**Background**

Small packing plants stack cartons by hand at the end of the line. The work strains backs, and the floor is too tight for a fenced robot. They need a palletizing robot that works beside people: one arm that takes cartons from a conveyor at the station's end and stacks them on either of two pallets. An integrator will sell about 150 stations a year. It is a mid-priced product: cost matters, but not above reliability.

**Goals**

- Handle cartons of up to 10 kg, from 350 x 200 x 100 mm upward. They stand close together in a layer.
- Fill pallets of 1200 x 800 x 144 mm, one along each long side of the station, to 1.8 m above the floor.
- Stack six cartons a minute.
- Place each carton within 5 mm.
- After an emergency stop or a power cut, keep hold of the carton and let nothing sink.

**Constraints**

- No fence. Contact with people is judged by ISO 10218 and ISO/TS 15066.
- Between the pallets the station is at most 700 mm wide. With its operator panel it is at most 2.5 m long.
- Controls and supplies travel with the station, which is moved in one piece and weighs at most 250 kg.
- The site gives 230 V single phase and compressed air at 5 to 6 bar.
- The arm's tool face follows ISO 9409-1-50-4-M6, so that buyers can fit other hands.
- Indoor use with carton dust and occasional splashes: IP54 for the arm and the electrical housings.
- Plant fitters must be able to reach wearing parts and electrics with ordinary tools.

---

**How far, and how high**

The pallets decide the layout, so I start there. I make the base 610 mm wide and stand the pallets against it, stopped at their ends 617 mm from the column's axis. The smallest carton in the far corner then has its centre 442 mm along and 1005 mm out, which is 1.10 m from the axis. I choose links of 612 and 572 mm. With the wrist's 116 mm step, that reaches 1.30 m.

The hand hangs 243 mm under the first wrist axis. At 1.10 m out, the wrist can be at most about 0.68 m above or below the shoulder. The bottom layer puts the wrist at 487 mm and the top one at 2043 mm. A fixed shoulder midway is 778 mm from both. With the hand straight under the tool face it misses the far carton by some 75 mm, and a hand set to one side wins back only part of that. The arm must therefore ride on a lift.

The bottom layer wants the shoulder below 1166 mm. At the top I want it above the finished stack, so that the upper arm clears the near cartons. A column with one moving section could just do this with a stroke near 650 mm, and with nothing to spare at either end. Two moving sections of 435 mm stroke each take the shoulder from 992 to 1862 mm.

**The column**

Three square aluminium extrusions, 163, 146 and 129 mm wide with 5 mm walls, slide in each other on 32 acetal pads. At full stroke a stage's two rings of pads are 180 and 193 mm apart. A 300 N m load from the arm gives 300/0.18 = 1670 N, or 830 N on each of two pads, and 1.7 MPa on their faces. Each pad sits on a screw in the wall, because extruded bores vary by more than the 0.05 mm of play that I want.

A motor for each stage would need a moving cable inside the column. Instead one 400 W servo stands still on the foot. Its belt turns a Tr20x4 screw for the middle section, and a hexagon shaft that slides in a hollow second screw for the inner one. Both stages rise together. With a 5 to 1 gearbox on the motor, about 7.5 N m at screws of 31% efficiency gives 2π x 7.5 x 0.31 / 0.004 = 3.7 kN, summed over both screws, and I rate the drive at 3500 N. On the same count, weight and pad friction should ask about 2400 N, and I estimate 3000 N if the extrusions twist as much as their tolerance allows. A 4 to 1 gearbox, rated at 2800 N, would fall 200 N short of that. The driver's current limit keeps the peak at 4500 N. As the screws are less than half efficient, they cannot run back. The price is speed: 60 mm/s, so the column moves only between layers. A safety nut follows each bronze nut 2 mm below it.

**Six joints from one design**

One joint design in three sizes makes all six axes. Planetary gears are cheaper, but 3 arcminutes of backlash is already 1.1 mm at 1.3 m, from the base joint alone. I take hollow strain wave gears of 101 to 1 with frameless motors, which also leave a way for the wires. Through the gears the motors give:

- base and shoulder: 3.1 x 101 x 0.7 = 219 N m, rated 216, peak 330
- elbow: rated 108, peak 150
- wrists: rated 29, peak 56

At full stretch a 10 kg carton alone puts 10 x 9.81 x 1.3 = 128 N m on the shoulder. With the arm and the hand I estimate 265 to 300 N m there, 130 to 145 at the elbow and up to about 32 at the wrist. The upper figures apply when the hand's offset points outward. These loads exceed the ratings. At rest they seem to stay under the peaks, the elbow by only 5 N m; what acceleration adds is to be worked out. The arm must not dwell at full stretch, and the hand should be turned inward. Larger gears and motors would cure this and make every link heavier.

When power drops, a spring lifts a pin between the teeth of a light wheel on each motor shaft. The wheel is held by friction, so that a sudden stop slips it before it harms the gear. The shoulder slips at 401 to 535 N m, under its gear's limit of 647. The elbow's 280 is too near its 284, so the brakes called for below must slip earlier there.

The housings are T-shaped, hollow and made at 150 to 450 of a size each year. I sand-cast them in A356 with one core and mill the seats; a die would serve too few. The caps are moulded in polypropylene. The links are aluminium tubes, 108 and 86 mm across with 3 mm walls. At the shoulder's peak, the upper tube's 2.7 mm bored end sees 330,000 / 22,900 = 14 MPa, or 43 at the pin holes, and 6061-T6 bears about 95 in fatigue, so strength does not decide its size. Pins hold the joint axes parallel while the sleeves' glue sets.

**The hand**

Side clamps would need gaps between cartons, so I use vacuum: eight 54 mm cups over 282 x 132 mm, which the smallest carton covers. Each cup has a 2 mm restrictor. With three cups open I estimate that the rest hold 240 N, against a weight of 98 N. The valve feeds the ejector when it has no power, and a non-return valve keeps the vacuum for a while if the air fails. The cups screw into a milled acetal plate with one channel under a lid. The hand's stem stands 78 mm beside the tool axis, so its four screws are reached from above beside the wrist; the hand's centre lies 120 mm out. That offset costs the torque mentioned above.

**Base, cabinets and wires**

The base is welded from stainless tube under a 6 mm deck, with holes for lifting bars and four floor anchors. Two cabinets of 1.5 mm stainless sheet flank the column, low enough for the arm to pass over. Sheet is laser-cut and folded, plates are milled from tooling plate, and cable brackets and hose clips are printed in PA12, which needs no tools at this volume.

The arm runs on 48 V. Shoulder and elbow at rated torque and full speed take (216 x 2.09 / 0.70 + 108 x 3.14 / 0.72) / 48 = 23 A from a 25 A rail, before the motors' own losses. With those it may pass 25 A; the cycle's mean must be known before the supply is chosen. Wires pass from board to board through the hollow shafts. The air hose runs outside, with slack for the joints' turns; near the ends of those ranges it bends tighter than I like for daily work, so the controller must keep off them, by an angle still to be set. Cable and hose hang in a loop beside the column.

I weld the base first, then build the lift's drive on the bench, nest the sections round it and set the pads. The arm grows outward from its foot, and the cabinets and the panel come last. A rear hatch gives access to the grease nipples and wear gaps with the column down, and to the belt with it raised.

**Against the brief**

- Load of 10 kg: to be checked at rest on the motors' peak torque, missed on continuous torque with the arm far out. The friction brakes called for below use up the elbow's last 150 - 145 = 5 N m if they add 5/(9.81 x 0.63) = 0.8 kg at the wrists. Joint heating is to be tested. I have the controller keep the loaded arm no further out than pallets and conveyor need, and set the brakes whenever it waits there. If the elbow's margin goes, or the joints still run too hot, shoulder and elbow need the larger gears and motors.
- Carton size and grip: met on geometry, with a hand of 328 x 166 mm over 350 x 200; the holding force is to be tested.
- Stack of 1.8 m on both pallets: met for reach; the arm's paths round the stack are to be tested. The far bottom carton has about 100 mm of reach to spare. Reach to the conveyor isn't shown: its place and height are to be worked out, for the raised column too.
- Six a minute: to be tested. A 90° swing takes 0.75 s at 120°/s, but contact limits may slow the arm.
- Placing within 5 mm: to be tested. Pad play alone lets the column twist by 0.05/48 + 0.05/41, which is 2.5 mm each way at 1.1 m. Tilt and the arm's bending come on top and need a sum.
- Holding after a stop: missed. The lift is held without power, and the carton for as long as there is air, but the arm can sink: its brake wheels have six teeth, so a joint can turn by up to 60/101 = 0.6° before the pin stops it, about 13 mm at 1.3 m, and the elbow adds up to 7 mm. The brake pin is a risk too: it may engage at up to 40% of top speed, and I estimate 880 MPa in it. Spring-set friction brakes, which hold at any angle, must replace pins and wheels, and will lengthen the joints; their size is to be worked out, and whether they stop the loaded arm from that speed is to be tested. If the plant's compressor stops as well, the carton falls: the station needs an air tank behind a non-return valve, ahead of the shut-off valve so that this still vents the hand, and an ejector that even without power draws air only as the vacuum drops. The cartons' leakage, to be measured, and the time until someone has taken the carton off set the tank's size.
- Work without a fence: missed until safety scanners are fitted, and then to be tested. Contact is read from motor current, not from torque sensors; elbow and wrist have foam covers. The lift's load can vary by 600 N with its extrusions, which would hide a trapped person. Safety scanners must stop the lift and slow the arm while anyone is in reach, at some cost in output. Stacked pallets would hide a person from scanners on the base, so they must be placed to see behind the stacks too; where is to be worked out.
- Width: met, 610 of 700 mm between the pallets. Length: met, 2.19 of 2.5 m with the panel.
- Mass: about 192 kg with empty cabinets, which leaves 58 kg for their contents, the air tank, the scanners and what the new brakes add. To be weighed.
- Tool face: met, with four M6 and a 6 mm pin hole on a 50 mm circle round a 31.5 mm recess. Site supplies: the inlets for 230 V and air are there; the controller and the power supplies that go into the cabinets are still to be chosen. When the site gives only 5 bar, the ejector gets less than its rated 5; the grip is to be tested so.
- IP54: to be tested.
- Service: partly met. Electrics, grease nipples, belt and pad play are reached with ordinary tools, once the front pallet is away for the cabinet doors or the rear one for the hatch. Worn pads and nuts can be replaced only with the column taken apart. Can the buyer accept that?
- Cost: not costed. The moulded gripper shell, at 150 a year, is the first thing to question. Reliability: not shown; the life of gears, nuts and pads is to be worked out.

To the buyer: the model that follows doesn't have the new brakes, the air reserve and the scanners yet. I can't release it for building until they are in.

design.py (build123d, millimetres) builds the pieces and their assembly, and ends with product, the parts list, where each made piece names the folder of its shop programs. Its other words: bodies: what moves as one, the first standing still; joins: how the copies of a body hold; joints: a tree, each at 0 in the pose drawn; stops: copies that meet at the end of a range; couples: gears, screws, belts and cables; springs: their two ends; order: each copy with the way it comes from, and how far; show: about six seconds of the product at work; yearly: how many are made in a year; spec: the ratings, loads, sizes and flows of such a product; drives: what moves each axis; tools: tool points with their payload; harnesses: wires and cables with their ends, holds and runs, cut to length. Part 1 of 5:

FILE: design.py
"""Collaborative palletizer: a six-axis 10 kg arm with a vacuum gripper, on a telescopic column between two cabinets."""

from collections import namedtuple
from functools import cache
from math import acos, cos, degrees, pi, radians, sin, sqrt, tan
from types import SimpleNamespace

from build123d import *


# ---------------------------------------------------------------- axes and pose
FOOT_Z = 865  # the arm's mounting face above the floor, column down
SHOULDER_H, UPPER_ARM, FOREARM, WRIST_SIDE, TOOL_L = 127.3, 612, 572.3, 163.9, 92.2
SWING, UPPER_RISE, FORE_RISE = 10.5, 33.4, -58.5  # degrees
RATIO = 101
STAGE_STROKE = 435  # each of the column's two stages

# ---------------------------------------------------------------- joints
# In a joint's frame z runs from its mounting face to its cap, and the branch points along x.
COLLAR = 2.5  # output flange, above its mounting face
HOUSING_Z = 3  # the housing's front face
BAND_T, BAND_WALL = 1.5, 2  # the depth of a seal band's seat, and the band that grips it
SPIGOT_PLAY, BEARING_PRESS, BEARING_PLAY = 0.1, 0.012, 0.02  # bearing seats k5, ground, and H7
GASKET_T, GASKET_GAP = 1.5, 1  # closed-cell foam, and the gap that it is squeezed to
CAP_WALL, CAP_FLOOR, CAP_SCREW_IN, CAP_PAD_D = 2.2, 3, 5.5, 5.6
GEAR_PILOT, CAST_FILLET = 3, 2
BEARING_W, FRONT_BEARING_Z, WAVE_Z, PRELOAD_SQUEEZE = 7, 3.5, 12, 0.4
KEY_W, KEY_L, KEY_Z = 3, 10, 18
PLATE_T, PLATE_SPIGOT = 7, 2
STAR_T, STAR_TEETH, CLUTCH_SHIM_T, GROOVE_PLAY = 2, 6, 0.5, 0.1  # the shim is picked in steps of 0.1 for the disc spring's fitted height
LINING_T, CLUTCH_PLATE_T, TAB_DEPTH = 1, 1.5, 1.1  # a lining and a keyed plate lie on each side of the star wheel
MAGNET_T, MAGNET_WALL, TAIL_COLLAR = 3, 6, 0.8
TARGET_T, TARGET_RELIEF, TARGET_GAP, TARGET_HUB_H, TARGET_HUB_WALL, TARGET_LIP = 1.5, 2.5, 1, 7.5, 4, 1  # the gap is to the coils in the board
TARGET_SCREW_Z, TARGET_SCREW_L, TARGET_HOLE_D = 4.5, 5, 2
WIRE_BUSH_L, WIRE_BUSH_WALL = 4, 1
SEAL_W, SEAL_SECTION, SEAL_GRIP = 4, 3.5, 0.3
SLIDING_T, GEAR_SCREWS = HOUSING_Z - GASKET_GAP, 12
BRAKE_ANGLE, BRAKE_STROKE, BRAKE_PIN_D, BRAKE_HEAD_D, BRAKE_FILLET = 135, 3, 4, 9, 0.8
BRAKE_SPRING_D, BRAKE_SPRING_WIRE, BRAKE_SPRING_L, BRAKE_SPRING_SUNK = 6.5, 0.4, 5, 2.5
SOLENOID_H, SOLENOID_HOLES, POLE_H, PLUNGER_D, PLUNGER_L = 20, 13, 6, 6, 10
STANDOFF_H, STANDOFF_ANGLE, BOARD_T = 18, 90, 1.6
LEAD_ANGLE, BUS_Y = 20, -3  # where the motor's leads leave its can, and the bus wires pass the board's edge

# The tail of a joint carries brake, encoders and board; the three arm joints share one size, the wrists the other
ARM = SimpleNamespace(name="Arm", shaft_d=30, shaft_bore=24, groove_d=28.6, circlip_t=1.5, bearing=6806, bearing_d=42, tube_d=22, tube_bore=19, pin_r=29, standoff_r=36, board_r=46.5, board_flat=40,
                      seal_d=35, spring_h=1, clutch_d=42, target_d=38, target_angle=0, preload=(41.6, 25.5, 0.5, 1.4))
WRIST = SimpleNamespace(name="Wrist", shaft_d=20, shaft_bore=16, groove_d=19, circlip_t=1.2, bearing=6804, bearing_d=32, tube_d=14, tube_bore=12, pin_r=21, standoff_r=28, board_r=39, board_flat=32,
                        seal_d=25, spring_h=0.7, clutch_d=28, target_d=29, target_angle=225, preload=(31.7, 20.4, 0.4, 1.1))

# The brakes' disc springs press with 366, 192 and 80 N. With the linings' friction of 0.3 to 0.4 the joints slip at 401 to 535, 210 to 280 and 58 to 78 N m:
# 1.5 times the loaded arm's 265, 131 and 25 or more, and under the gears' momentary limits of 647, 284 and 143
Clutch = namedtuple("Clutch", "name t cone")


class JointSize:
    """The sizes of one joint module, and the heights that follow from them."""

    def __init__(self, **sizes):
        vars(self).update(sizes)
        self.r = self.d / 2
        self.stack_z = self.seat + GEAR_PILOT + 1 + self.winding
        self.stack_top = self.stack_z + self.stack
        self.can_top = self.stack_top + self.winding + 4
        self.rear_bearing_z = self.can_top - PLATE_SPIGOT
        self.plate_top = self.can_top + PLATE_T
        self.star_z = self.plate_top - BRAKE_SPRING_SUNK + BRAKE_SPRING_L + BRAKE_STROKE
        self.clutch_z = self.star_z - LINING_T - CLUTCH_PLATE_T
        self.clutch_top = self.star_z + STAR_T + LINING_T + CLUTCH_PLATE_T
        self.circlip_z = self.clutch_top + self.tail.spring_h + CLUTCH_SHIM_T
        self.board_z = self.plate_top + STANDOFF_H
        self.shaft_top = self.board_z - 1 - TAIL_COLLAR
        self.target_z = self.board_z + BOARD_T + TARGET_GAP
        self.tube_top = self.target_z + TARGET_HUB_H
        self.target = Pos(0, 0, self.target_z) * Rot(0, 0, self.tail.target_angle)
        self.spigot, self.ring_z = self.neck, self.neck / 2
        self.branch = Pos(self.branch_x, 0, self.branch_z) * Rot(0, 90, 0)
        self.rim = Pos(0, 0, self.branch_z + self.r + 3.5 - self.r * tan(radians(self.slope))) * Rot(0, -self.slope, 0)


# gear_nm is the mean torque that a gear bears; rated is the lesser of that and the motor's torque through the gear, at 70 to 72%
LARGE = JointSize(
    name="Large", d=149, branch_z=84.3, branch_x=91.7, neck=11, slope=8, cap_high=20, cap_low=10, cap_screws=6,
    wall=5, web=10, socket_d=138, ring_m=4, ring_l=12, screw_m=5, screws=12, floor=8, tail=ARM,
    gear=32, gear_d=142, gear_t=18, gear_pcd=132, gear_l=25, seat=38.5, out_d=110, out_pcd=100, out_screws=16, out_l=16, teeth_d=80, hub_d=56,
    motor_d=85, stack=30, winding=5.5, gap_d=63, rotor_bore=51, plate_d=108, plate_pcd=97, plate_m=4, clutch=Clutch("Arm", 0.7, 0.8),
    gear_grams=(1000, 1400, 680), motor_grams=(580, 240), motor_nm=3.1, gear_nm=216, rated=216, peak=330, speed=120)
MEDIUM = JointSize(
    name="Medium", d=116, branch_z=66, branch_x=74, neck=11, slope=14, cap_high=30, cap_low=9, cap_screws=3,
    wall=4.5, web=9, socket_d=104, ring_m=4, ring_l=12, screw_m=4, screws=8, floor=8, tail=ARM,
    gear=25, gear_d=110, gear_t=13, gear_pcd=102, gear_l=20, seat=32.5, out_d=85, out_pcd=77, out_screws=16, out_l=16, teeth_d=64, hub_d=52,
    motor_d=70, stack=22, winding=5, gap_d=51, rotor_bore=40, plate_d=92, plate_pcd=82, plate_m=4, clutch=Clutch("Elbow", 0.5, 0.9),
    gear_grams=(480, 620, 290), motor_grams=(320, 134), motor_nm=1.5, gear_nm=108, rated=108, peak=150, speed=180)
SMALL = JointSize(
    name="Small", d=90, branch_z=57.7, branch_x=58, neck=8.5, slope=16, cap_high=30, cap_low=8, cap_screws=3,
    wall=4, web=7, socket_d=80, ring_m=3, ring_l=8, screw_m=3, screws=8, floor=7, tail=WRIST,
    gear=17, gear_d=80, gear_t=14, gear_pcd=74, gear_l=20, seat=28, out_d=60, out_pcd=54, out_screws=16, out_l=12, teeth_d=43, hub_d=40,  # the high-torque series
    motor_d=50, stack=14, winding=4, gap_d=35, rotor_bore=26, plate_d=68, plate_pcd=60, plate_m=3, clutch=Clutch("Wrist", 0.4, 0.6),
    gear_grams=(260, 260, 110), motor_grams=(112, 49), motor_nm=0.42, gear_nm=51, rated=29, peak=56, speed=180)

# ---------------------------------------------------------------- links
FOOT_D, FOOT_T, FOOT_PCD, FOOT_GLAND_ANGLE = 190, 10, 170, -25
FOOT_H = SHOULDER_H - LARGE.branch_z
UPPER_D, FORE_D = 108, 86
TUBE_WALL, SEAT_WALL, PLUG_L, GLUE_GAP = 3, 2.7, 25, 0.1  # a tube's ends are bored true for their plugs
CLOCK_PIN_D, CLOCK_PIN_L, CLOCK_PIN_IN = 4, 6, 12  # two at each end of a tube hold the joints' axes parallel while the glue sets
SKIRT_L, SKIRT_T, TIE_HOLE_D, TIE_HOLES = 10, 1.5, 4, 8  # a plug ends in a thin skirt, with a bridge for the bus wires' tie
SHOULDER_CONE = 12
UPPER_TUBE_L = UPPER_ARM - LARGE.branch_x - SHOULDER_CONE - MEDIUM.branch_x - COLLAR
UPPER_SIDE = LARGE.branch_x + LARGE.branch_z
WRIST_STEP = SMALL.branch_x + SMALL.branch_z
BEND_X, BEND_DROP, BEND_WALL = 75, UPPER_SIDE - MEDIUM.branch_z - (WRIST_SIDE - WRIST_STEP), 5
BEND_OUT = Pos(BEND_X, 0, -BEND_DROP) * Rot(0, 90, 0)
# The forearm's root bends with 117 N m at rest. Its spigot is bonded in the elbow bend, at 1.4 MPa, and twelve screws back the bond
ROOT = SimpleNamespace(name="Root", d=SMALL.d, r=SMALL.r, neck=12.5, spigot=18, socket_d=78, ring_z=7, ring_m=4, ring_l=12, screws=12)
FORE_TUBE_L = FOREARM - BEND_X - SMALL.branch_x - 2 * COLLAR
TOOL_H = TOOL_L - SMALL.branch_z
TOOL_BOSS, TOOL_PCD, TOOL_RECESS, TOOL_PIN = 63, 50, 31.5, 6  # ISO 9409-1-50-4-M6
TOOL_FLOOR, TOOL_BOARD_R, TOOL_BOARD_PCD, TOOL_STANDOFF = 9, 33, 56, 5
TOOL_SOCKET_ANGLE, TOOL_SOCKET_Z = 200, -21.5
GUIDE_T, GUIDE_Z, GUIDE_REACH, GUIDE_ANGLE = 6, -15, 105, -62
ELBOW_COVER_D, ELBOW_COVER_TOP = 164, 138
WRIST_COVER_D, WRIST_COVER_TOP, WRIST_COVER_SHIFT = 128, 117, 2
COVER_LOW, COVER_SKIRT, COVER_LIP = HOUSING_Z + 1, 14, 3
STRAP_W, STRAP_T, CLIP_BAR, CLIP_HOSE = 22, 2, 2.5, 13
UPPER_STRAPS, FORE_STRAPS = (128, 415), (140, 435)  # from shoulder and elbow
ARM_CABLE_D, HOSE_D, WRAP_D = 9.9, 8, 9.6  # the hose bare, and in its spiral wrap

# ---------------------------------------------------------------- gripper; its frame lies under the suction plate
SPACER_T, OFFSET_T, OFFSET = 6, 10, 78
SPACER_PILOT, TOOL_DOWEL_L, STEM_DOWEL_D, STEM_DOWEL_L, STEM_DOWEL_OUT = 4, 20, 4, 10, 3.5
STEM_D, STEM_H, STEM_PCD, STEM_X = 42, 92, 28, 42
GRIP_L, GRIP_W, GRIP_R = 326, 164, 50
SUCTION_T, LID_T, BUMPER_T, BUMPER_H = 15, 4, 4, 19
CUP_D, CUP_H, CUP_PITCH, CUP_ROWS = 54, 24, 76, 78
CUP_THREAD, CUP_LEAD, CUP_SPIGOT = 13.157, 1.337, 9  # G1/4
RESTRICTOR_D = 2  # in each cup's fitting: an open cup takes 30 of the ejector's 170 l/min and leaves 0.66 bar; with three open the rest hold 240 N
CHANNEL_W, CHANNEL_DEPTH, GASKET_LAND, STEM_WASHER_T = 16, 5.5, 4, 4
LID_TOP = SUCTION_T + LID_T
SHELL_HIGH, SHELL_LOW, SHELL_WALL, HUMP_X, EXHAUST_D = 78, 50, 2.5, -70, 60
SHELL_PLUG, SHELL_PLUG_D = Pos(-105, -74.45, 40) * Rot(70, 0, 0), 5  # in the shell's front flank
VALVE_AT, VALVE_W, VALVE_H = (84, -26), 24, 88
EJECTOR_AT, EJECTOR_HOLES, EJECTOR_H = (-CUP_PITCH, CUP_ROWS / 2), [(-25, -13), (25, 13)], 21.5
O_RINGS, O_RING_SQUEEZE = {"Ejector seal": (12, 2), "Switch seal": (3, 1)}, 0.25  # bore and cord
SWITCH_PORT = (0, -8)  # under the valve, over the channel

# ---------------------------------------------------------------- column
DECK_Z = 100
COLUMN_FOOT_W, COLUMN_FOOT_T, COLUMN_BOLTS = 230, 12, 100
COLUMN_BEVEL, COLUMN_WALL, WIPER_T = 10, 5, 4
WIPER_SLEEVE_D, WIPER_SLEEVE_H = 8, WIPER_T + 0.2
Section = namedtuple("Section", "w bottom top")
STOP_PINS, STOP_PIN_H, CARRIER_FRAME_T = [(-62, 0), (62, 0)], 4, 12
OUTER = Section(163, DECK_Z + COLUMN_FOOT_T, 775)
MIDDLE = Section(146, OUTER.bottom + STOP_PIN_H + CARRIER_FRAME_T, 790)
INNER = Section(129, MIDDLE.bottom + 2, 835)
LINE_X, LINE_W, LINE_DEPTH = 18, 2, 0.5  # two lines down each face; on the moving sections they are the edges of the pads' milled tracks
PAD_X, PAD_Z, ADJUSTER_D, ADJUSTER_PITCH = 41, 16, 10, 1  # each guide pad sits on a screw in the wall; at full stroke a stage's pads are 180 and 193 apart
PAD_D, PAD_T, SHIM_T, PAD_PLAY, PAD_WEAR, DOG_D, ADJUSTER_KEY, KEY_HOLE_D = 26, 2, 1, 0.05, 0.8, 7, 4, 6  # the play is set with the column built
FOOT_PAD_X, SETTING_RISE = {MIDDLE: 48, INNER: PAD_X}, 20  # each stage is raised so far to set the inner section's foot pads
SHIM_LIFT = (OUTER.w - MIDDLE.w) / 2 - COLUMN_WALL - PAD_PLAY - PAD_T - SHIM_T
ADJUSTER_IN = 4.5  # its length in the wall: backed off, it stays under the face that the next section's pad slides on
TOP_W, TOP_BEVEL, TOP_T, ADAPTER_D = 176, 36, 15, 196
Opening = namedtuple("Opening", "left right low high")  # in the rear walls: with the column down they lead to the nuts, with it raised to the belt
HATCH, NUT_WINDOW, OPENING_R, HATCH_T = Opening(-33, 33, 124, 290), Opening(-26, 26, 192, 288), 8, 2

# The motor stands still on the foot. One belt turns the lower screw, whose nut lifts the middle section's carrier, and a hexagon shaft that slides in the hollow
# raising screw. With 10 kg at full reach, weight and the pads' friction ask 2400 N of the lower stage. The lift runs between layers, a tenth of the time at most
SCREW_D, SCREW_LEAD, SCREW_BORE, JOURNAL_D, LIFT_KEY_W, LIFT_KEY_L, LIFT_KEY_DEPTH = 20, 4, 10, 15, 5, 12, 3  # Tr20x4 and DIN 6885
NUT_D, NUT_L, NUT_FLANGE_D, NUT_FLANGE_T, NUT_FLATS, NUT_PCD, NIPPLE_DROP, NIPPLE_TURN = 30, 30, 48, 14, 34, 39, 9, 20
SAFETY_NUT_L, WEAR_GAP, DOG_W = 20, 2, 6  # a nut is renewed when half of the gap is gone
HEXAGON, SLEEVE_D, SLEEVE_GRIP, SLEEVE_SLIDE, SLEEVE_SCREW_DROP, JOURNAL_FLATS = 8, 28, 19, 30, 14, 13
SCREW_BEARING_D, SCREW_BEARING_W = 35, 15.9
BELT_L, BELT_REACH, BELT_W, PULLEY_W, BELT_PITCH, SMALL_TEETH, LARGE_TEETH, BELT_TAKE_UP = 300, 58.1, 15, 20, 5, 22, 28, 1.5  # the motor shifts so far each way
MOTOR_W, MOTOR_L, GEARHEAD_L, MOTOR_PCD, MOTOR_PILOT, MOTOR_PILOT_H, MOTOR_SHAFT_D, MOTOR_COLLAR = 60, 220, 70, 52, 40, 3, 14, 5
DRIVE_LEG, DRIVE_T, MOTOR_FLOOR, SLIDE_T, CARRIER_LEG, CARRIER_T, NUT_PLATE_T = 40, 20, 8, 6, 90, 25, 15
SCREW_X, SCREW_Y, BAR_Y = 23, 31, 6  # the screws' plates end at the last, behind the motor
LOWER_AT, RAISE_AT, MOTOR_AT = (-SCREW_X, SCREW_Y), (SCREW_X, SCREW_Y), (0, SCREW_Y - BELT_REACH)
LOWER_NUT, RAISING_NUT = Pos(LOWER_AT) * Rot(0, 0, 90 - NIPPLE_TURN), Pos(RAISE_AT) * Rot(0, 0, 90 + NIPPLE_TURN)  # their nipples point along x, at the hatch
DRIVE_Z, CARRIER_Z = OUTER.bottom + DRIVE_LEG, MIDDLE.bottom + CARRIER_LEG
MOTOR_Z, CARRIER_TOP, TOP_STOP_Z = DRIVE_Z + MOTOR_FLOOR + SLIDE_T, CARRIER_Z + CARRIER_T, CARRIER_Z + NUT_L + STAGE_STROKE
PULLEY_Z, NUT_PLATE_Z = MOTOR_Z - 35.5, CARRIER_TOP + 3 + SAFETY_NUT_L + WEAR_GAP + NUT_FLANGE_T
LEADS_X, LIFT_LEAD_Z = 46, 180  # the motor's cables leave it so far above its face
Lead = namedtuple("Lead", "gland d down up")  # it goes down through the foot at one y, and comes up through the deck at the other
LIFT_LEADS = [Lead("Lift cable gland", 10, -22, 185), Lead("Encoder cable gland", 6, -46, 200)]
END_SENSORS, SENSOR_GAP = [(58, MIDDLE.bottom - 2), (30, MIDDLE.bottom + STAGE_STROKE - 22)], 1  # under the foot pads' way, and between it and the nuts' window
SENSOR_REACH = (OUTER.w - MIDDLE.w) / 2 - SENSOR_GAP

Clamp = namedtuple("Clamp", "name bore span w length cap screw")  # split round its cable; span: between its two screws
CONDUIT_CLAMP, TRUNK_CLAMP, CLAMP_SLIT = Clamp("Conduit", 28, 39, 50, 24, 22, 30), Clamp("Trunk", 19, 30, 41, 16, 13, 20), 1
CONDUIT_AT, EYE_Z = (62, -104), 719
TRUNK_CLIP, HANGER_T = (92, -48, INNER.top - 22), 14  # the trunk: the arm's cable beside the air hose, in one braid
LOOP_X, LOOP_FIXED, LOOP_MOVING, LOOP_Z = 112, -30, 132, 765  # its hanging loop beside the column

# ---------------------------------------------------------------- base, cabinets and panel
BASE_FROM, BASE_TO, BASE_W, RAIL_W = -1010, 900, 610, 50
RAIL_WALL, DECK_T, CROSS_W, CROSS_H, CROSS_X = 3, 6, 40, 80, (-760, -140, 140, 680)
RAIL_HOLE_Z, RAIL_HOLE_D = 42, 25
ANCHOR_D, ANCHOR_IN = 14, 25  # for four M12 floor anchors, whose nuts are reached through the rails' open ends
DECK_W = BASE_W - 2 * RAIL_W
JACKS = [(x, y) for x in (-930, 850) for y in (-103, 103)]
SHEET = 1.5  # thickness and inner bend radius
LOCATOR_X, LOCATOR_W, LOCATOR_L, LOCATOR_H, WINDOW_L, WINDOW_Y = -690, 146, 300, 80, 130, 72
SENSOR_SETBACK, SENSOR_EYE_D, SENSOR_BRACKET_W, SENSOR_BRACKET_T = 10, 28, 36, 4  # the lens lies 4 behind the face that stops the pallet
DECK_HOLE, DECK_HOLE_D = (LOCATOR_X, 205), 32  # for the leads of the pallet sensors
SLOT_W, SLOT_COVER_W, SLOT_COVER_L, SLOT_COVER_T = 28, 34, 110, 4  # the lift's cables drop into an open slot as the column is set down
CABINET_X, CABINET_W, CABINET_D, CABINET_H, DOOR_D, DOOR_GAP, CABINET_LIP = 400, 500, 310, 500, 18, 2, 25
DOOR_W, DOOR_H, DOOR_LOW = 492, 486, 10  # it swings clear of the deck's bosses
DOOR_GASKET_T = 3  # squeezed to the gap
CABINET_FRONT = DOOR_D + DOOR_GAP - CABINET_D / 2
CABINET_BOLTS = [(x, y) for x in (-200, 200) for y in (-95, 115)]
CABINET_SOCKETS = [(-200, 60, 20), (-140, 60, 12), (-100, 60, 12), (70, 60, 12), (140, 60, 20), (0, 200, 20), (-100, 110, 12)]  # x, z and thread on the rear wall
MOUNTING_W, MOUNTING_H, MOUNTING_T, MOUNTING_Z, WELD_BUSH_H = 390, 335, 2, 302.5, 15
AIR_UNIT_AT, AIR_BLOCK, AIR_UNIT_HOLES = (130, 350), 40, [(-50, -35), (50, -35)]  # behind the left cabinet
PANEL_NUT_H, WELD_NUT_H, BARREL_L, TIE_MOUNT_H, STUD_BASE, LUG_T = 4, 4, 7.5, 5, 2, 1
LOCK_X, LOCK_Z, HINGE_Z, HINGE_OUT = 197, 152, 170, 4
VENT_W, VENT_Y, VENT_Z = 150, 0, 372
TERMINAL_AT, TERMINAL_W, TERMINAL_H, TERMINAL_FLOOR = (120, -25), 20, 14, 5  # the fan's, on the mounting plate
FAN_Z, FAN_W, FAN_DEPTH = 230, 120, 50  # in the wall opposite the vent
ENTRY_W, ENTRY_H, ENTRY_T, ENTRY_Z, ENTRY_RIM = 170, 130, 8, 93, 22  # the cable entry plate under the vent
POST_X, POST_D, POST_KNEE, POST_LEAN, POST_FLANGE_D, POST_FLANGE_T, POST_PCD = 778, 60.3, 852, 36, 130, 8, 100
PANEL_W, PANEL_D, PANEL_TILT, BEZEL_W, BEZEL_T = 400, 112, 21, 420, 30
PANEL = Pos(970, 0, 1071) * Rot(0, 90 - PANEL_TILT, 0)  # the middle of its back; z faces the operator, x points down
SCREEN, SCREEN_X, SCREEN_BACK, STOP_AT, STOP_WALL, STOP_ROOM = (230, 300), -40, 8, (145, 130), 6, 50
PANEL_PILLARS = [(a * (PANEL_W / 2 - 22), b * (PANEL_W / 2 - 22)) for a, b in ((1, 1), (-1, 1), (-1, -1), (1, -1))]
STIFFENER_W, STIFFENER_T, SCREEN_PLAY = 260, 5, 1
TOWER_Z, TOWER_D, LAMP_H, SWIVEL_H, SWIVEL_NECK = 76, 56, 56, 34, 56

PITCH = {2: 0.4, 3: 0.5, 4: 0.7, 5: 0.8, 6: 1, 8: 1.25, 12: 1.75, 16: 2}

# ================================================================ features
Holes = namedtuple("Holes", "spots d depth kind sink pitch", defaults=("drill", 0, 0))  # each runs down its spot's z
UP, DOWN = (Align.CENTER, Align.CENTER, Align.MIN), (Align.CENTER, Align.CENTER, Align.MAX)
FLIP = Rot(180, 0, 0)


def circle_of(pcd, count, z, start=0, facing=Rot()):
    return [Rot(0, 0, start + 360 * k / count) * Pos(pcd / 2, 0, z) * facing for k in range(count)]


def radial(d, count, z, start=0):
    return circle_of(d, count, z, start, Rot(0, 90, 0))


def spots_at(points, z, facing=Rot()):
    return [Pos(x, y, z) * facing for x, y in points]


def square(half, centre=(0, 0)):
    return [(centre[0] + a * half, centre[1] + b * half) for a, b in ((1, 1), (-1, 1), (-1, -1), (1, -1))]


def clear(m):
    return {2: 2.4, 3: 3.4, 4: 4.5, 5: 5.5, 6: 6.6, 8: 9}[m]


def sunk(spots, m, depth):
    """Clearance holes for ISO 10642 heads."""
    return Holes(spots, clear(m), depth, sink=2.24 * m)


def drill(*groups):
    """Cuts holes in the part being built. A thread's core hole runs three pitches past it."""
    for holes in groups:
        mouth = [(holes.sink + 1, 0.5), (holes.d, (holes.d - holes.sink) / 2)] if holes.sink else [(holes.d, 0.5)]
        pitch = (holes.pitch or PITCH[holes.d]) if holes.kind == "tap" else 0
        core = [(holes.d - pitch, -holes.depth), (holes.d - pitch, -holes.depth - 3 * pitch)] if pitch else []
        profile = [(0, 0.5), *mouth, (holes.d, -holes.depth), *core, (0, -holes.depth - 3 * pitch)]
        with Locations(*holes.spots):
            add(Solid.revolve(outline(corners(profile), Plane.XZ.rotated((0, 0, 40))), 360, Axis.Z), mode=Mode.SUBTRACT)


def corners(profile):
    """A turned profile of (diameter, z) or (diameter, z, chamfer) as points (r, z)."""
    points, out = [Vector(p[0] / 2, p[1]) for p in profile], []
    for k, (p, given) in enumerate(zip(points, profile)):
        neighbours = (points[k - 1], points[(k + 1) % len(points)])
        out += [p + (q - p).normalized() * given[2] for q in neighbours] if len(given) > 2 else [p]
    return [(round(p.X, 4), round(p.Y, 4)) for p in out]


def outline(points, plane=Plane.XY):
    face = Face(Wire.make_polygon(points))
    return plane * (face if face.normal_at().Z > 0 else -face)


def turn(profile, mode=Mode.ADD):
    revolve(outline(corners(profile), Plane.XZ), Axis.Z, mode=mode)


def ring_profile(bore, d, h, edge=0.2):
    return [(bore, 0, edge), (d, 0, edge), (d, h, edge), (bore, h, edge)]


def make_ring(bore, d, h):
    with BuildPart() as ring:
        Cylinder(d / 2, h, align=UP)
        Hole(bore / 2)
    return ring.part


def loop(points):
    return Wire([Edge.make_spline(points, periodic=True, parameters=list(range(len(points) + 1)))])


def halves(points):
    """A closed curve in two edges, which keeps a loft from twisting."""
    n, points = len(points) // 2, [*points, points[0]]
    start, middle = (points[1] - points[-2]) / 2, (points[n + 1] - points[n - 1]) / 2
    return Wire([Edge.make_spline(half, ways, parameters=list(range(n + 1)), scale=False) for half, ways in ((points[:n + 1], [start, middle]), (points[n:], [middle, start]))])


def hollowed(outside, inside):
    """A dome less its room, both standing on z = 0."""
    rims, skins = zip(*[(faces[0].outer_wire(), faces[1:]) for faces in (body.faces().sort_by(Axis.Z) for body in (outside, inside))])
    return Solid(Shell([Face(rims[0], [rims[1]]), *skins[0], *skins[1]]))


def octagon(w, bevel):
    a, b = w / 2, w / 2 - bevel
    return [(a, -b), (a, b), (b, a), (-b, a), (-a, b), (-a, -b), (-b, -a), (b, -a)]


# ================================================================ joint modules
def ring_spots(j, d=None):
    """The ring of screws under a seal band that joins one module to the next"""
    return radial(d or j.d - 2 * BAND_T, j.screws, -j.ring_z, 180 / j.screws)


def socket_holes(j, at=Pos()):
    return sunk([at * s for s in ring_spots(j)], j.ring_m, (j.d - j.socket_d) / 2 - BAND_T + 0.5)


def spigot_holes(j):
    return Holes(ring_spots(j, j.socket_d), j.ring_m, (j.socket_d - spigot_bore(j)) / 2 + 0.5, "tap")


def spigot_bore(j):
    return j.socket_d - 1.5 * j.ring_l


def cut_socket(j, at):
    """The bore that takes a spigot, with its lead-in."""
    with Locations(at):
        Cylinder(j.socket_d / 2, j.spigot + 0.5, align=DOWN, mode=Mode.SUBTRACT)
        Cone(j.socket_d / 2, j.socket_d / 2 + 0.4, 0.4, align=DOWN, mode=Mode.SUBTRACT)


def cap_screw_points(j):
    r, turns = j.r - CAP_SCREW_IN, [radians((k + 0.5) * 360 / j.cap_screws) for k in range(j.cap_screws)]
    return [(r * cos(t) / cos(radians(j.slope)), r * sin(t)) for t in turns]


def branch_blend(j):
    """The branch flows out of the barrel: each line of it leaves the barrel almost tangent and ends along the branch."""
    rows, end = [[] for _ in range(7)], j.branch_x - j.neck
    for k in range(32):
        t = 2 * pi * (k + 8) / 32
        about, turned = radians(90) * cos(t), t - radians(9) * sin(2 * t)
        out = Vector(cos(about), sin(about), 0)
        a = out * (j.r - 0.5) + Vector(0, 0, j.branch_z + (j.r + 2.5) * sin(t))
        d = Vector(end, j.r * cos(turned), j.branch_z + j.r * sin(turned))
        way, handle = (d - a) - out * (d - a).dot(out), (d - a).length / 3
        b, c = a + (way.normalized() + out * (0.04 + 0.2 * sin(t) ** 2)) * handle, d - Vector(handle, 0, 0)
        for n, row in enumerate(rows):
            s = n / 6
            row.append(a * (1 - s) ** 3 + b * 3 * s * (1 - s) ** 2 + c * 3 * s * s * (1 - s) + d * s**3)
    root, wires = loop([Vector(-5, 0.8 * p.Y, p.Z) for p in rows[0]]), [loop(row) for row in rows]
    return Solid(Shell([Face(root), *Shell.make_loft([root, wires[0]], True).faces(), *Shell.make_loft(wires).faces(), Face(wires[-1])]))


@cache
def housing_skin(j, stock=0):
    """The T of barrel and branch, up to the slanted seat of the cap."""
    with BuildPart() as skin:
        with Locations((0, 0, HOUSING_Z - stock)):
            Cylinder(j.r, j.branch_z + j.d, align=UP, rotation=(0, 0, 180))
        split(bisect_by=Plane(j.rim).offset(stock), keep=Keep.BOTTOM)
        add(branch_blend(j))
    return skin.part


@cache
def housing_room(j, stock=0):
    """The cored hollow round the motor's can and through the branch"""
    floor = j.seat + j.web
    with BuildPart() as lugs:
        with Locations(*[j.rim * s for s in spots_at(cap_screw_points(j), stock + 1)]):
            Cylinder(5, 12 + stock, align=DOWN)
        Cylinder(j.r - 10.3, 4 * j.d, mode=Mode.SUBTRACT)
    with BuildPart() as room:
        with Locations(j.branch * Pos(0, 0, stock + 1)):
            Cylinder(j.socket_d / 2 - 2, j.branch_x + stock + 1, align=DOWN)
        Cylinder(j.r - 0.3, floor, align=UP, mode=Mode.SUBTRACT, rotation=(0, 0, 180))
        with BuildSketch(Plane.ZX.rotated((0, 0, 180))) as barrel:
            with Locations((floor, 0)):
                Rectangle(j.branch_z + j.r + 10 - floor, j.r - j.wall, align=Align.MIN)
            fillet(barrel.vertices().sort_by_distance((0, j.d))[0], CAST_FILLET)
        revolve(axis=Axis.Z)
        with BuildSketch(Plane.XZ) as can:
            r = j.motor_d / 2 + j.wall
            Polygon((0, 0), (r + 4, 0), (r + 4, floor), (r, floor), (r, j.can_top + stock), (0, j.can_top + stock), align=None)
            fillet(can.vertices().sort_by_distance((r, floor))[0], CAST_FILLET)
        revolve(axis=Axis.Z, mode=Mode.SUBTRACT)
        with PolarLocations(j.plate_pcd / 2, 4, 45):
            Cylinder(j.plate_m + 1, j.can_top + stock, align=UP, mode=Mode.SUBTRACT)
        with Locations(Rot(0, 0, LEAD_ANGLE) * Pos(j.motor_d / 2, 0, j.stack_top + 0.5)):
            Box(16, 10, 20, align=UP)  # window for the motor's leads
        add(lugs.part, mode=Mode.SUBTRACT)
    return room.part


def housing_holes(j):
    return {"gear": Holes(circle_of(j.gear_pcd, GEAR_SCREWS, j.seat, 0, FLIP), j.screw_m, j.web + 0.2, "tap"),
            "plate": Holes(circle_of(j.plate_pcd, 4, j.can_top, 45), j.plate_m, 2.5 * j.plate_m, "tap"),
            "cap": Holes([j.rim * s for s in spots_at(cap_screw_points(j), 0)], 3, 7, "tap"),
            "ring": socket_holes(j, j.branch)}


def make_housing(j):
    with BuildPart() as housing:
        add(housing_skin(j))
        with Locations(j.branch):
            Cylinder(j.r - BAND_T, j.neck, align=DOWN)  # seat of the seal band
        add(housing_room(j), mode=Mode.SUBTRACT)
        turn([(0, 0), (j.gear_d + 0.5, 0), (j.gear_d + 0.5, j.seat), (j.motor_d, j.seat, 0.4), (j.motor_d, j.stack_top),
              (j.motor_d - 3, j.stack_top), (j.motor_d - 3, j.can_top + 1), (0, j.can_top + 1)], Mode.SUBTRACT)  # gear and stator seats, H7
        cut_socket(j, j.branch)
        drill(*housing_holes(j).values())
    return housing.part


def cap_body(j, wall=0):
    """A dome on the slanted seat, deep on the side away from the branch; with a wall, the room inside it."""
    a, lean, wires = j.r / cos(radians(j.slope)), tan(radians(j.slope)), []
    for share, inset in ((0, 0.6), (0.25, 1), (0.5, 1.7), (0.7, 2.8), (0.85, 4.6), (0.95, 7.6), (1, 12)):
        high, low, inset = (j.cap_high - wall) * share, (j.cap_low - wall) * share, inset + wall * (1.1 - 0.6 * share**3)
        far, near = Vector(inset - a + high * lean, 0, high), Vector(a - inset, 0, low)
        turns = [2 * pi * k / 24 for k in range(24)]
        wires.append(loop([(far + near) / 2 + (near - far) / 2 * cos(t) + Vector(0, (j.r - inset) * sin(t), 0) for t in turns]))
    return Solid.make_loft(wires)


def cap_wells(j, grow=0):
    """The scallops for the cap's screws, open to the outside; grown by a wall, their bosses."""
    wells = []
    for x, y in cap_screw_points(j):
        with BuildPart(mode=Mode.PRIVATE) as well:
            with BuildSketch(Plane((x, y, -1 if grow else CAP_FLOOR), x_dir=(x, y, 0), z_dir=(0, 0, 1))):
                with Locations((6, 0)):
                    SlotCenterToCenter(12, 6.4 + 2 * grow)
            extrude(amount=j.cap_high + 2, taper=-1.5)
        wells.append(well.part)
    return wells


def seat_ellipse(j, r, z=0):
    return Wire.make_ellipse(r / cos(radians(j.slope)), r, Plane.XY.offset(z))


def cap_outside(j):
    with BuildPart() as outside:
        add(cap_body(j))
        add(Solid.make_loft([seat_ellipse(j, j.r + 0.3), seat_ellipse(j, j.r + 0.25, 2.2)], True))  # bead round the rim
        add(cap_wells(j), mode=Mode.SUBTRACT)
        with Locations(*cap_screw_points(j)):
            Cylinder(CAP_PAD_D / 2, GASKET_GAP, align=DOWN)  # the screws draw these pads down on the housing
        drill(Holes(spots_at(cap_screw_points(j), CAP_FLOOR), clear(3), CAP_FLOOR + GASKET_GAP + 1))
    return outside.part


def cap_room(j):
    with BuildPart() as room:
        add(cap_body(j, CAP_WALL))
        add(cap_wells(j, 1.6), mode=Mode.SUBTRACT)
    return room.part


def make_cap(j):
    with BuildPart() as cap:
        add(cap_outside(j))
        add(cap_room(j), mode=Mode.SUBTRACT)
    return cap.part


def make_cap_gasket(j):
    with BuildPart() as gasket:
        with BuildSketch():
            add(Face(seat_ellipse(j, j.r), [seat_ellipse(j, j.r - j.wall)]))
            with Locations(*cap_screw_points(j)):
                Circle(4.5)
                Circle(CAP_PAD_D / 2 + 0.1, mode=Mode.SUBTRACT)
        extrude(amount=GASKET_T)
    return gasket.part


def preload_z(t):
    return FRONT_BEARING_Z + PRELOAD_SQUEEZE - t.preload[3]


def output_flange_profile(j):
    t, under, top = j.tail, COLLAR - j.floor, FRONT_BEARING_Z + BEARING_W
    return [(t.tube_d, under, 0.3), (spigot_bore(j), under), (spigot_bore(j), -j.neck, 0.3), (j.socket_d - SPIGOT_PLAY, -j.neck, 0.5), (j.socket_d - SPIGOT_PLAY, 0),
            (j.d - 6, 0), (j.d - 6, COLLAR, 0.3), (j.hub_d - 0.03, COLLAR), (j.hub_d - 0.03, top, 0.5), (t.bearing_d + BEARING_PLAY, top, 0.5),
            (t.bearing_d + BEARING_PLAY, preload_z(t)), (t.tube_d, preload_z(t))]


def output_flange_holes(j):
    return [Holes(circle_of(j.out_pcd, j.out_screws, COLLAR - j.floor, 0, FLIP), clear(j.screw_m), j.floor + 0.5), spigot_holes(j)]


def make_output_flange(j):
    with BuildPart() as flange:
        turn(output_flange_profile(j))
        drill(*output_flange_holes(j))
    return flange.part


def cable_tube_profile(j):
    t, under = j.tail, COLLAR - j.floor
    return [(t.tube_bore, under - 1.5, 0.8), (t.tube_d + 3, under - 1.5, 0.3), (t.tube_d + 3, under), (t.tube_d - 0.05, under),
            (t.tube_d - 0.05, j.tube_top, 0.3), (t.tube_bore, j.tube_top, 0.3)]


def cable_tube_hole(j):
    """The cone of the encoder ring's screw wedges in it."""
    return Holes([j.target * s for s in radial(j.tail.tube_d, 1, TARGET_SCREW_Z)], TARGET_HOLE_D, 2)


def make_cable_tube(j):
    with BuildPart() as tube:
        turn(cable_tube_profile(j))
        drill(cable_tube_hole(j))
    return tube.part


def motor_shaft_profile(j, stock=0):
    t, rotor, low, high = j.tail, j.rotor_bore - 0.04, j.circlip_z - GROOVE_PLAY, j.circlip_z + j.tail.circlip_t
    d, bore, wave, land = t.shaft_d + BEARING_PRESS + stock, t.shaft_bore, t.shaft_d + 2 - 0.02, t.seal_d + stock
    return [(bore, FRONT_BEARING_Z, 0.3), (d, FRONT_BEARING_Z, 0.5), (d, FRONT_BEARING_Z + BEARING_W), (wave, FRONT_BEARING_Z + BEARING_W, 0.3),
            (wave, j.seat - 4), (land, j.seat - 4, 0.6), (land, j.stack_z - 4), (j.rotor_bore + 3, j.stack_z - 4), (j.rotor_bore + 3, j.stack_z - 2),
            (rotor, j.stack_z - 2), (rotor, j.stack_top + 2, 0.5), (t.shaft_d + 3, j.stack_top + 2), (t.shaft_d + 3, j.rear_bearing_z), (d, j.rear_bearing_z),
            (d, low), (t.groove_d, low), (t.groove_d, high), (d, high), (d, j.shaft_top, 0.5), (bore, j.shaft_top, 0.3)]


def key_spot(j):
    return Pos(j.tail.shaft_d / 2 - 0.5, 0, KEY_Z) * Rot(0, 90, 0)


def keyways(j):
    """The middle of the floor, and the length: for the wave generator's key, and out through the tail for the clutch plates' tabs."""
    low, high = j.clutch_z - KEY_W, j.shaft_top + KEY_W
    return [(key_spot(j), KEY_L), (Pos(j.tail.shaft_d / 2 - TAB_DEPTH, 0, (low + high) / 2) * Rot(0, 90, 0), high - low)]


def make_motor_shaft(j):
    with BuildPart() as shaft:
        turn(motor_shaft_profile(j))
        for spot, length in keyways(j):
            with BuildSketch(Plane(spot)):
                SlotOverall(length, KEY_W)
            extrude(amount=KEY_W, mode=Mode.SUBTRACT)
    return shaft.part


def bearing_plate_profile(j):
    seat, low, spigot = j.tail.bearing_d, j.rear_bearing_z, j.motor_d - 3.07
    return [(seat + BEARING_PLAY, low, 0.5), (spigot, low, 0.4), (spigot, j.can_top), (j.plate_d, j.can_top, 0.5), (j.plate_d, j.plate_top, 0.5),
            (seat - 4, j.plate_top, 0.3), (seat - 4, low + BEARING_W), (seat + BEARING_PLAY, low + BEARING_W)]


def brake_spot(t, z):
    return Rot(0, 0, BRAKE_ANGLE) * Pos(t.pin_r, 0, z)


def standoff_spots(t, z):
    return circle_of(2 * t.standoff_r, 3, z, STANDOFF_ANGLE)


def bearing_plate_holes(j):
    through = PLATE_T + PLATE_SPIGOT
    return [Holes(circle_of(j.plate_pcd, 4, j.plate_top, 45), clear(j.plate_m), PLATE_T + 0.5),
            Holes(standoff_spots(j.tail, j.plate_top), 3, through + 0.2, "tap"),
            Holes([brake_spot(j.tail, j.plate_top)], BRAKE_PIN_D, through + 0.5, "ream")]


def brake_spring_seat(j):
    return Holes([brake_spot(j.tail, j.plate_top)], BRAKE_SPRING_D + 0.5, BRAKE_SPRING_SUNK)


def make_bearing_plate(j):
    with BuildPart() as plate:
        turn(bearing_plate_profile(j))
        drill(*bearing_plate_holes(j), brake_spring_seat(j))
    return plate.part


def clutch_spacer_profile(t):
    """It stands on the rear bearing's inner ring, and is as high in every joint."""
    return ring_profile(t.shaft_d + 0.1, t.shaft_d + 3.5, LARGE.clutch_z - LARGE.rear_bearing_z - BEARING_W, 0.3)


def make_clutch_spacer(t):
    with BuildPart() as spacer:
        turn(clutch_spacer_profile(t))
    return spacer.part


def make_clutch_plate(t):
    """Its tab slides in the shaft's keyway, so the clutch can slip only at its linings"""
    with BuildPart() as plate:
        with BuildSketch():
            Circle(t.clutch_d / 2)
            Circle(t.shaft_d / 2 + 0.15, mode=Mode.SUBTRACT)
            with Locations((t.shaft_d / 2 - TAB_DEPTH + 0.15, 0)):
                Rectangle(2 * TAB_DEPTH, KEY_W - 0.2, align=(Align.MIN, Align.CENTER))
        extrude(amount=CLUTCH_PLATE_T)
    return plate.part


def make_friction_ring(t):
    return make_ring(t.shaft_d + 0.4, t.clutch_d, LINING_T)


def make_star_wheel(t):
    """It is kept light, as the pin takes its whole momentum"""
    rim, tip = t.clutch_d / 2 + 0.5, t.pin_r - BRAKE_PIN_D / 2 - 0.5
    with BuildPart() as wheel:
        with BuildSketch():
            with PolarLocations(rim, STAR_TEETH, BRAKE_ANGLE + 180 / STAR_TEETH):
                Rectangle(12, 5)
            Circle(tip, mode=Mode.INTERSECT)
            Circle(rim)
            Circle(t.shaft_d / 2 + 0.15, mode=Mode.SUBTRACT)
        extrude(amount=STAR_T)
    return wheel.part


def tail_bush_profile(t):
    """Pressed in, it closes to 0.06 of play on the cable tube; its collar is shut in between the shaft's end and the board."""
    bore, d = t.tube_d + 0.1, t.shaft_bore + 0.09
    return [(bore, -6, 0.3), (d, -6, 0.3), (d, 0), (d + 2, 0), (d + 2, TAIL_COLLAR), (bore, TAIL_COLLAR, 0.3)]


def make_tail_bush(t):
    with BuildPart() as bush:
        turn(tail_bush_profile(t))
    return bush.part


def output_encoder_profile(t):
    """Its lip seats on the cable tube's end, which sets the gap over the board."""
    hub, top = t.tube_d + 2 * TARGET_HUB_WALL, TARGET_HUB_H + TARGET_LIP
    return [(t.tube_d, 0, 0.3), (t.target_d, 0), (t.target_d, TARGET_T), (hub, TARGET_T), (hub, top, 0.5), (t.tube_bore, top, 0.5), (t.tube_bore, TARGET_HUB_H), (t.tube_d, TARGET_HUB_H)]


def output_encoder_thread(t):
    return Holes(radial(t.tube_d + 2 * TARGET_HUB_WALL, 1, TARGET_SCREW_Z), 3, TARGET_HUB_WALL + 0.3, "tap")


def make_output_encoder_ring(t):
    """Its half disc damps the coils in the board. That tells which of its 101 turns the motor is in, and need only be right to 1.7 degrees"""
    with BuildPart() as ring:
        turn(output_encoder_profile(t))
        Box(t.target_d, 2 * t.target_d, TARGET_RELIEF, align=(Align.MAX, Align.CENTER, Align.MIN), mode=Mode.SUBTRACT)
        drill(output_encoder_thread(t))
    return ring.part


def wire_bush_profile(t):
    bore, d, collar = t.tube_bore - 2 * WIRE_BUSH_WALL, t.tube_bore + 0.06, t.tube_d + 2 * WIRE_BUSH_WALL
    return [(bore, -WIRE_BUSH_L, 0.3), (d, -WIRE_BUSH_L, 0.3), (d, 0), (collar, 0), (collar, WIRE_BUSH_WALL, 0.3), (bore, WIRE_BUSH_WALL, 0.8)]


def make_wire_bush(t):
    """Pressed into the cable tube's mouth, where the wires bend over"""
    with BuildPart() as bush:
        turn(wire_bush_profile(t))
    return bush.part


def solenoid_screw_spots(t, z):
    return [brake_spot(t, z) * Pos(0, y, 0) * FLIP for y in (-SOLENOID_HOLES / 2, SOLENOID_HOLES / 2)]


def drive_board_outline(t):
    with BuildSketch() as board:
        Circle(t.board_r)
        with Locations((t.board_flat, 0)):
            Rectangle(20, 2 * t.board_r, align=(Align.MIN, Align.CENTER), mode=Mode.SUBTRACT)  # the wires pass here
        Circle(t.tube_d / 2 + 0.5, mode=Mode.SUBTRACT)
        if t is WRIST:
            with PolarLocations(SMALL.r - 2, 3, 60):
                Circle(10.5, mode=Mode.SUBTRACT)  # clears the lugs of the cap's screws
    return board.sketch


def drive_board_holes(t):
    return [Holes(standoff_spots(t, BOARD_T), 3.2, 2), Holes(solenoid_screw_spots(t, 0), 2.2, 2), Holes([brake_spot(t, BOARD_T)], BRAKE_HEAD_D + 0.4, 2)]


def make_drive_board(t):
    with BuildPart() as board:
        extrude(drive_board_outline(t), BOARD_T)
        drill(*drive_board_holes(t))
    return board.part


def make_sliding_ring(j):
    return make_ring(j.d - 5.6, j.d, SLIDING_T)


def make_foam_ring(j):
    """Drawn free: it seals the gap behind the sliding ring, and presses that against the housing's face"""
    return make_ring(j.d - 5.6, j.d - 0.4, GASKET_T)


def make_seal_band(j):
    return make_ring(j.d - 2 * BAND_WALL, j.d, j.neck - 0.5)


# ---------------------------------------------------------------- bought parts of the joints
def make_flexspline(j):
    """The hat-shaped flexspline with the outer race of the crossed roller bearing, and the rear plate that shuts its grease in."""
    seal, back = j.tail.seal_d + 2 * SEAL_SECTION, j.seat + GEAR_PILOT
    with BuildPart() as hat:
        turn([(j.out_d + 0.6, j.seat - j.gear_t), (j.gear_d, j.seat - j.gear_t, 0.5), (j.gear_d, j.seat, 0.8), (j.motor_d - 0.02, j.seat), (j.motor_d - 0.02, back, 0.5),
              (seal, back, 0.4), (seal, back - SEAL_W), (seal - 4, back - SEAL_W), (seal - 4, j.seat - 2), (j.teeth_d - 1.4, j.seat - 2),
              (j.teeth_d - 1.4, WAVE_Z), (j.teeth_d, WAVE_Z), (j.teeth_d, j.seat - 3), (j.out_d + 0.6, j.seat - 3)])
        drill(Holes([s * Pos(0, 0, j.gear_t) for s in housing_holes(j)["gear"].spots], clear(j.screw_m), j.gear_t + 1))
    return hat.part

def make_shaft_seal(t):
    """Its lip is drawn free, and so into the shaft."""
    d, bore = t.seal_d + 2 * SEAL_SECTION, t.seal_d
    with BuildPart() as seal:
        turn([(d, 0, 0.3), (d, SEAL_W), (bore + 1, SEAL_W), (bore - SEAL_GRIP, 1), (bore + 1, 0.3), (bore + 2.5, 0.3), (bore + 2.5, SEAL_W - 1), (d - 2, SEAL_W - 1), (d - 2, 0)])
    return seal.part


def gear_output_holes(j):
    return Holes(circle_of(j.out_pcd, j.out_screws, COLLAR, 0, FLIP), j.screw_m, j.out_l - j.floor + 2, "tap")


def make_gear_output(j):
    """The rigid toothed ring, which is also the bearing's inner race."""
    with BuildPart() as ring:
        turn([(j.hub_d, COLLAR, 0.6), (j.out_d, COLLAR, 0.5), (j.out_d, j.seat - 3.2), (j.teeth_d + 0.3, j.seat - 3.2), (j.teeth_d + 0.3, WAVE_Z - 1), (j.hub_d, WAVE_Z - 1)])
        drill(gear_output_holes(j))
    return ring.part


def make_wave_generator(j):
    with BuildPart() as wave:
        turn([(j.tail.shaft_d + 2, WAVE_Z), (j.teeth_d - 1.7, WAVE_Z, 0.5), (j.teeth_d - 1.7, j.seat - 4, 0.5), (j.tail.shaft_d + 2, j.seat - 4, 0.6)])
        with Locations(key_spot(j)):
            Box(2 * j.seat, KEY_W + 0.02, KEY_W + 0.1, align=UP, mode=Mode.SUBTRACT)
    return wave.part


def make_stator(j):
    coil, inside = j.motor_d - 4.4, j.gap_d + 2.6
    with BuildPart() as stator:
        turn([(j.gap_d, 0), (inside, 0), (inside, -j.winding, 1), (coil, -j.winding, 1), (coil, 0), (j.motor_d - 0.04, 0), (j.motor_d - 0.04, j.stack),
              (coil, j.stack), (coil, j.stack + j.winding, 1), (inside, j.stack + j.winding, 1), (inside, j.stack), (j.gap_d, j.stack)])
        with PolarLocations(j.gap_d / 2, 18):
            Box(2, 1.2, j.stack, align=UP, mode=Mode.SUBTRACT)  # slot mouths
    return stator.part


def make_rotor(j):
    with BuildPart() as rotor:
        turn(ring_profile(j.rotor_bore, j.gap_d - 1.2, j.stack + 4, 0.5))
    return rotor.part


def make_bearing_ring(bore, d, w, inner):
    with BuildPart() as ring:
        middle = bore + 0.32 * (d - bore)
        turn([(bore, 0, 0.4), (middle, 0), (middle, w), (bore, w, 0.4)] if inner else [(middle + 0.1, 0), (d, 0, 0.4), (d, w, 0.4), (middle + 0.1, w)])
    return ring.part


def make_key(w, length):
    with BuildPart() as key:
        with BuildSketch():
            SlotOverall(length, w)
        extrude(amount=w)
    return key.part


def make_clutch_spring(j):
    """Drawn free, and so into clutch plate and shim. It works on the flat of its curve."""
    t, free = j.tail, j.clutch.t + j.clutch.cone
    bore, d, low, high = t.shaft_d + 0.4, t.shaft_d + 9, (t.spring_h - free) / 2, (t.spring_h + free) / 2
    with BuildPart() as spring:
        turn([(bore, high - j.clutch.t), (d, low), (d, low + j.clutch.t), (bore + 1.6, high), (bore, high)])
    return spring.part


def make_clutch_shim(t):
    return make_ring(t.shaft_d + 0.1, t.clutch_d, CLUTCH_SHIM_T)


def make_preload_spring(t):
    """Drawn free, and so into its seat: it pushes the front bearing's outer ring, and the shaft against the rear bearing."""
    d, bore, thick, free = t.preload
    with BuildPart() as spring:
        turn([(bore, -free), (d, -thick), (d, 0), (d - 2, 0), (bore, thick - free)])
    return spring.part


def make_motor_encoder_ring(t):
    """A ring magnet with two poles across it; a chip beside its rim reads the motor's angle."""
    return make_ring(t.shaft_d + 0.05, t.shaft_d + 2 * MAGNET_WALL, MAGNET_T)


def make_cone_screw():
    with BuildPart() as screw:
        turn([(0, -TARGET_SCREW_L), (0.5, -TARGET_SCREW_L), (3, 1.25 - TARGET_SCREW_L), (3, 0), (0, 0)])
        hex_socket(1.5, 0, 2)
    return screw.part


def make_circlip(t):
    with BuildPart() as clip:
        add(make_ring(t.groove_d, 1.18 * t.shaft_d, t.circlip_t))
        with Locations((t.shaft_d / 2, 0)):
            Box(10, 3, 5, mode=Mode.SUBTRACT)
    return clip.part


SOLENOID_THREADS = Holes(spots_at([(0, -SOLENOID_HOLES / 2), (0, SOLENOID_HOLES / 2)], 0, FLIP), 2, 5, "tap")


def make_solenoid():
    bore, top = PLUNGER_D + 0.1, POLE_H + PLUNGER_L + BRAKE_STROKE
    with BuildPart() as coil:
        Box(12, 17, SOLENOID_H, align=UP)
        chamfer(coil.edges().filter_by(Axis.Z), 1.5)
        turn([(0, 0), (BRAKE_PIN_D + 0.1, 0), (BRAKE_PIN_D + 0.1, POLE_H), (bore, POLE_H), (bore, top), (2, top), (2, SOLENOID_H), (0, SOLENOID_H)], Mode.SUBTRACT)
        drill(SOLENOID_THREADS)
    return coil.part


def make_brake_pin():
    """The solenoid's plunger, drawn pulled in: its head lies under the star wheel."""
    d, head, core = BRAKE_PIN_D - 0.04, BRAKE_SPRING_L - BRAKE_SPRING_SUNK, STANDOFF_H + BOARD_T + POLE_H
    with BuildPart() as pin:
        turn([(0, -PLATE_T - PLATE_SPIGOT), (d, -PLATE_T - PLATE_SPIGOT, 0.4), (d, head), (BRAKE_HEAD_D, head), (BRAKE_HEAD_D, head + STAR_T, 0.3), (d, head + STAR_T),
              (d, core), (PLUNGER_D, core), (PLUNGER_D, core + PLUNGER_L), (0, core + PLUNGER_L)])
        fillet(pin.edges().filter_by(GeomType.CIRCLE).filter_by(lambda edge: edge.radius < d and 0 < edge.arc_center.Z < core / 2), BRAKE_FILLET)
    return pin.part


STANDOFFS = {3: (5.5, 6, 7), 6: (10, 8, 16)}  # by thread: across flats, stud, tapped depth


def standoff_thread(m, h):
    return Holes([Pos(0, 0, h)], m, min(STANDOFFS[m][2], h - 1))


def make_standoff(m, h):
    across, stud_l, _ = STANDOFFS[m]
    with BuildPart() as standoff:
        with BuildSketch():
            RegularPolygon(across / 2, 6, major_radius=False)
        extrude(amount=h)
        Cylinder(m / 2, stud_l, align=DOWN)
        drill(standoff_thread(m, h))
    return standoff.part


# ================================================================ foot, tubes, elbow bend and tool flange
def socket_profile(j):
    """From the outside of a body over the band's seat into the bore."""
    return [(j.d, -j.neck, 0.3), (j.d - 2 * BAND_T, -j.neck), (j.d - 2 * BAND_T, 0), (j.socket_d, 0, 0.5), (j.socket_d, -j.neck - 0.5)]


FOOT_PROFILE = [(130, -FOOT_H, 1), (FOOT_D, -FOOT_H, 1), (FOOT_D, FOOT_T - FOOT_H, 1.5), (LARGE.d, FOOT_T - FOOT_H), *socket_profile(LARGE), (130, -LARGE.neck - 0.5)]
FOOT_GLAND = radial(LARGE.d, 1, -22, FOOT_GLAND_ANGLE)[0]
FOOT_HOLES = [Holes(circle_of(FOOT_PCD, 4, FOOT_T - FOOT_H, 45), 8.5, FOOT_T + 0.5), Holes(circle_of(FOOT_PCD, 2, FOOT_T - FOOT_H, 90), 8, FOOT_T + 0.5, "ream"),
              Holes([FOOT_GLAND], 16, 11, "tap", pitch=1.5), socket_holes(LARGE)]


def make_foot():
    with BuildPart() as foot:
        turn(FOOT_PROFILE)
        drill(*FOOT_HOLES)
    return foot.part


def sleeve_profile(j, tube_d, rise):
    """A tube's end piece: a spigot for the joint's socket, a collar, and a plug that is bonded in the tube."""
    plug = tube_d - 2 * (SEAT_WALL + GLUE_GAP)
    bore = min(spigot_bore(j), round(plug) - 8)
    inside = [(bore, -3), (spigot_bore(j), -3)] if bore < spigot_bore(j) else [(round(plug) - 6, rise + 4), (bore, rise)]
    skirt, top = inside[0][0] + 2 * SKIRT_T, rise + PLUG_L + SKIRT_L
    cone = [(j.d - 2, 4), (j.d - 12, 5), (tube_d + 4, rise)] if rise > COLLAR else [(j.d - 1, rise, 0.5)]
    return [(spigot_bore(j), -j.spigot, 0.5), (j.socket_d - SPIGOT_PLAY, -j.spigot, 0.5), (j.socket_d - SPIGOT_PLAY, 0), (cone[0][0], 0), *cone,
            (plug, rise), (plug, rise + PLUG_L, 1), (skirt, rise + PLUG_L), (skirt, top), (inside[0][0], top, 0.5), *inside]


def tie_bridge(j, tube_d, rise):
    """On the skirt's inner face; z points into the wall."""
    return radial(sleeve_profile(j, tube_d, rise)[-2][0], 1, rise + PLUG_L + SKIRT_L / 2, 180)[0]


def sleeve_holes(j, tube_d, rise):
    return [spigot_holes(j), Holes(radial(tube_d - 2 * SEAT_WALL, 2, rise + CLOCK_PIN_IN, 90), CLOCK_PIN_D, 5, "ream"),
            Holes([tie_bridge(j, tube_d, rise) * Pos(0, side * TIE_HOLES / 2, SKIRT_T) for side in (-1, 1)], TIE_HOLE_D, SKIRT_T + 1)]


def make_sleeve(j, tube_d, rise):
    with BuildPart() as sleeve:
        turn(sleeve_profile(j, tube_d, rise))
        drill(*sleeve_holes(j, tube_d, rise))
    return sleeve.part


def arm_tube_profile(d, length):
    bore, seat, deep = d - 2 * TUBE_WALL, d - 2 * SEAT_WALL, PLUG_L + 1
    return [(seat, 0, 0.5), (d, 0), (d, length), (seat, length, 0.5), (seat, length - deep), (bore, length - deep - 1), (bore, deep + 1), (seat, deep)]


def arm_tube_holes(d, length):
    return Holes([s for z in (CLOCK_PIN_IN, length - CLOCK_PIN_IN) for s in radial(d, 2, z, 90)], CLOCK_PIN_D, TUBE_WALL + 0.5, "ream")


def make_arm_tube(d, length):
    with BuildPart() as tube:
        turn(arm_tube_profile(d, length))
        drill(arm_tube_holes(d, length))
    return tube.part


def bend_body(walls=(0, 0, 0)):
    """A quarter bend that narrows from the elbow joint to the forearm; with the walls at its start, middle and end, its hollow."""
    x, z, w = BEND_X - ROOT.neck, -MEDIUM.neck, sqrt(0.5)
    a, b, slant = MEDIUM.r - walls[0], ROOT.r - walls[2], Vector(MEDIUM.r - w * walls[1], 0, ROOT.r - w * walls[1])
    sections = [(Vector(0, 0, z), Vector(a, 0, 0), a), (Vector(0, 0, -BEND_DROP), slant, (MEDIUM.r + ROOT.r) / 2 - walls[1] / 5), (Vector(x, 0, -BEND_DROP), Vector(0, 0, b), b)]
    round_about, weights = [(1, 0), (1, 1), (0, 1), (-1, 1), (-1, 0), (-1, -1), (0, -1), (1, -1), (1, 0)], [[1, w, 1], [w, 0.5, w], [1, w, 1]]
    quarters = [Face.make_bezier_surface([[centre + across * u + Vector(0, half * v, 0) for u, v in round_about[k:k + 3]] for centre, across, half in sections], weights) for k in (0, 2, 4, 6)]
    ends = [Face(Wire([quarter.edges().sort_by(axis)[-1] for quarter in quarters])) for axis in (Axis.Z, Axis.X)]
    return Solid(Shell(quarters + ends))
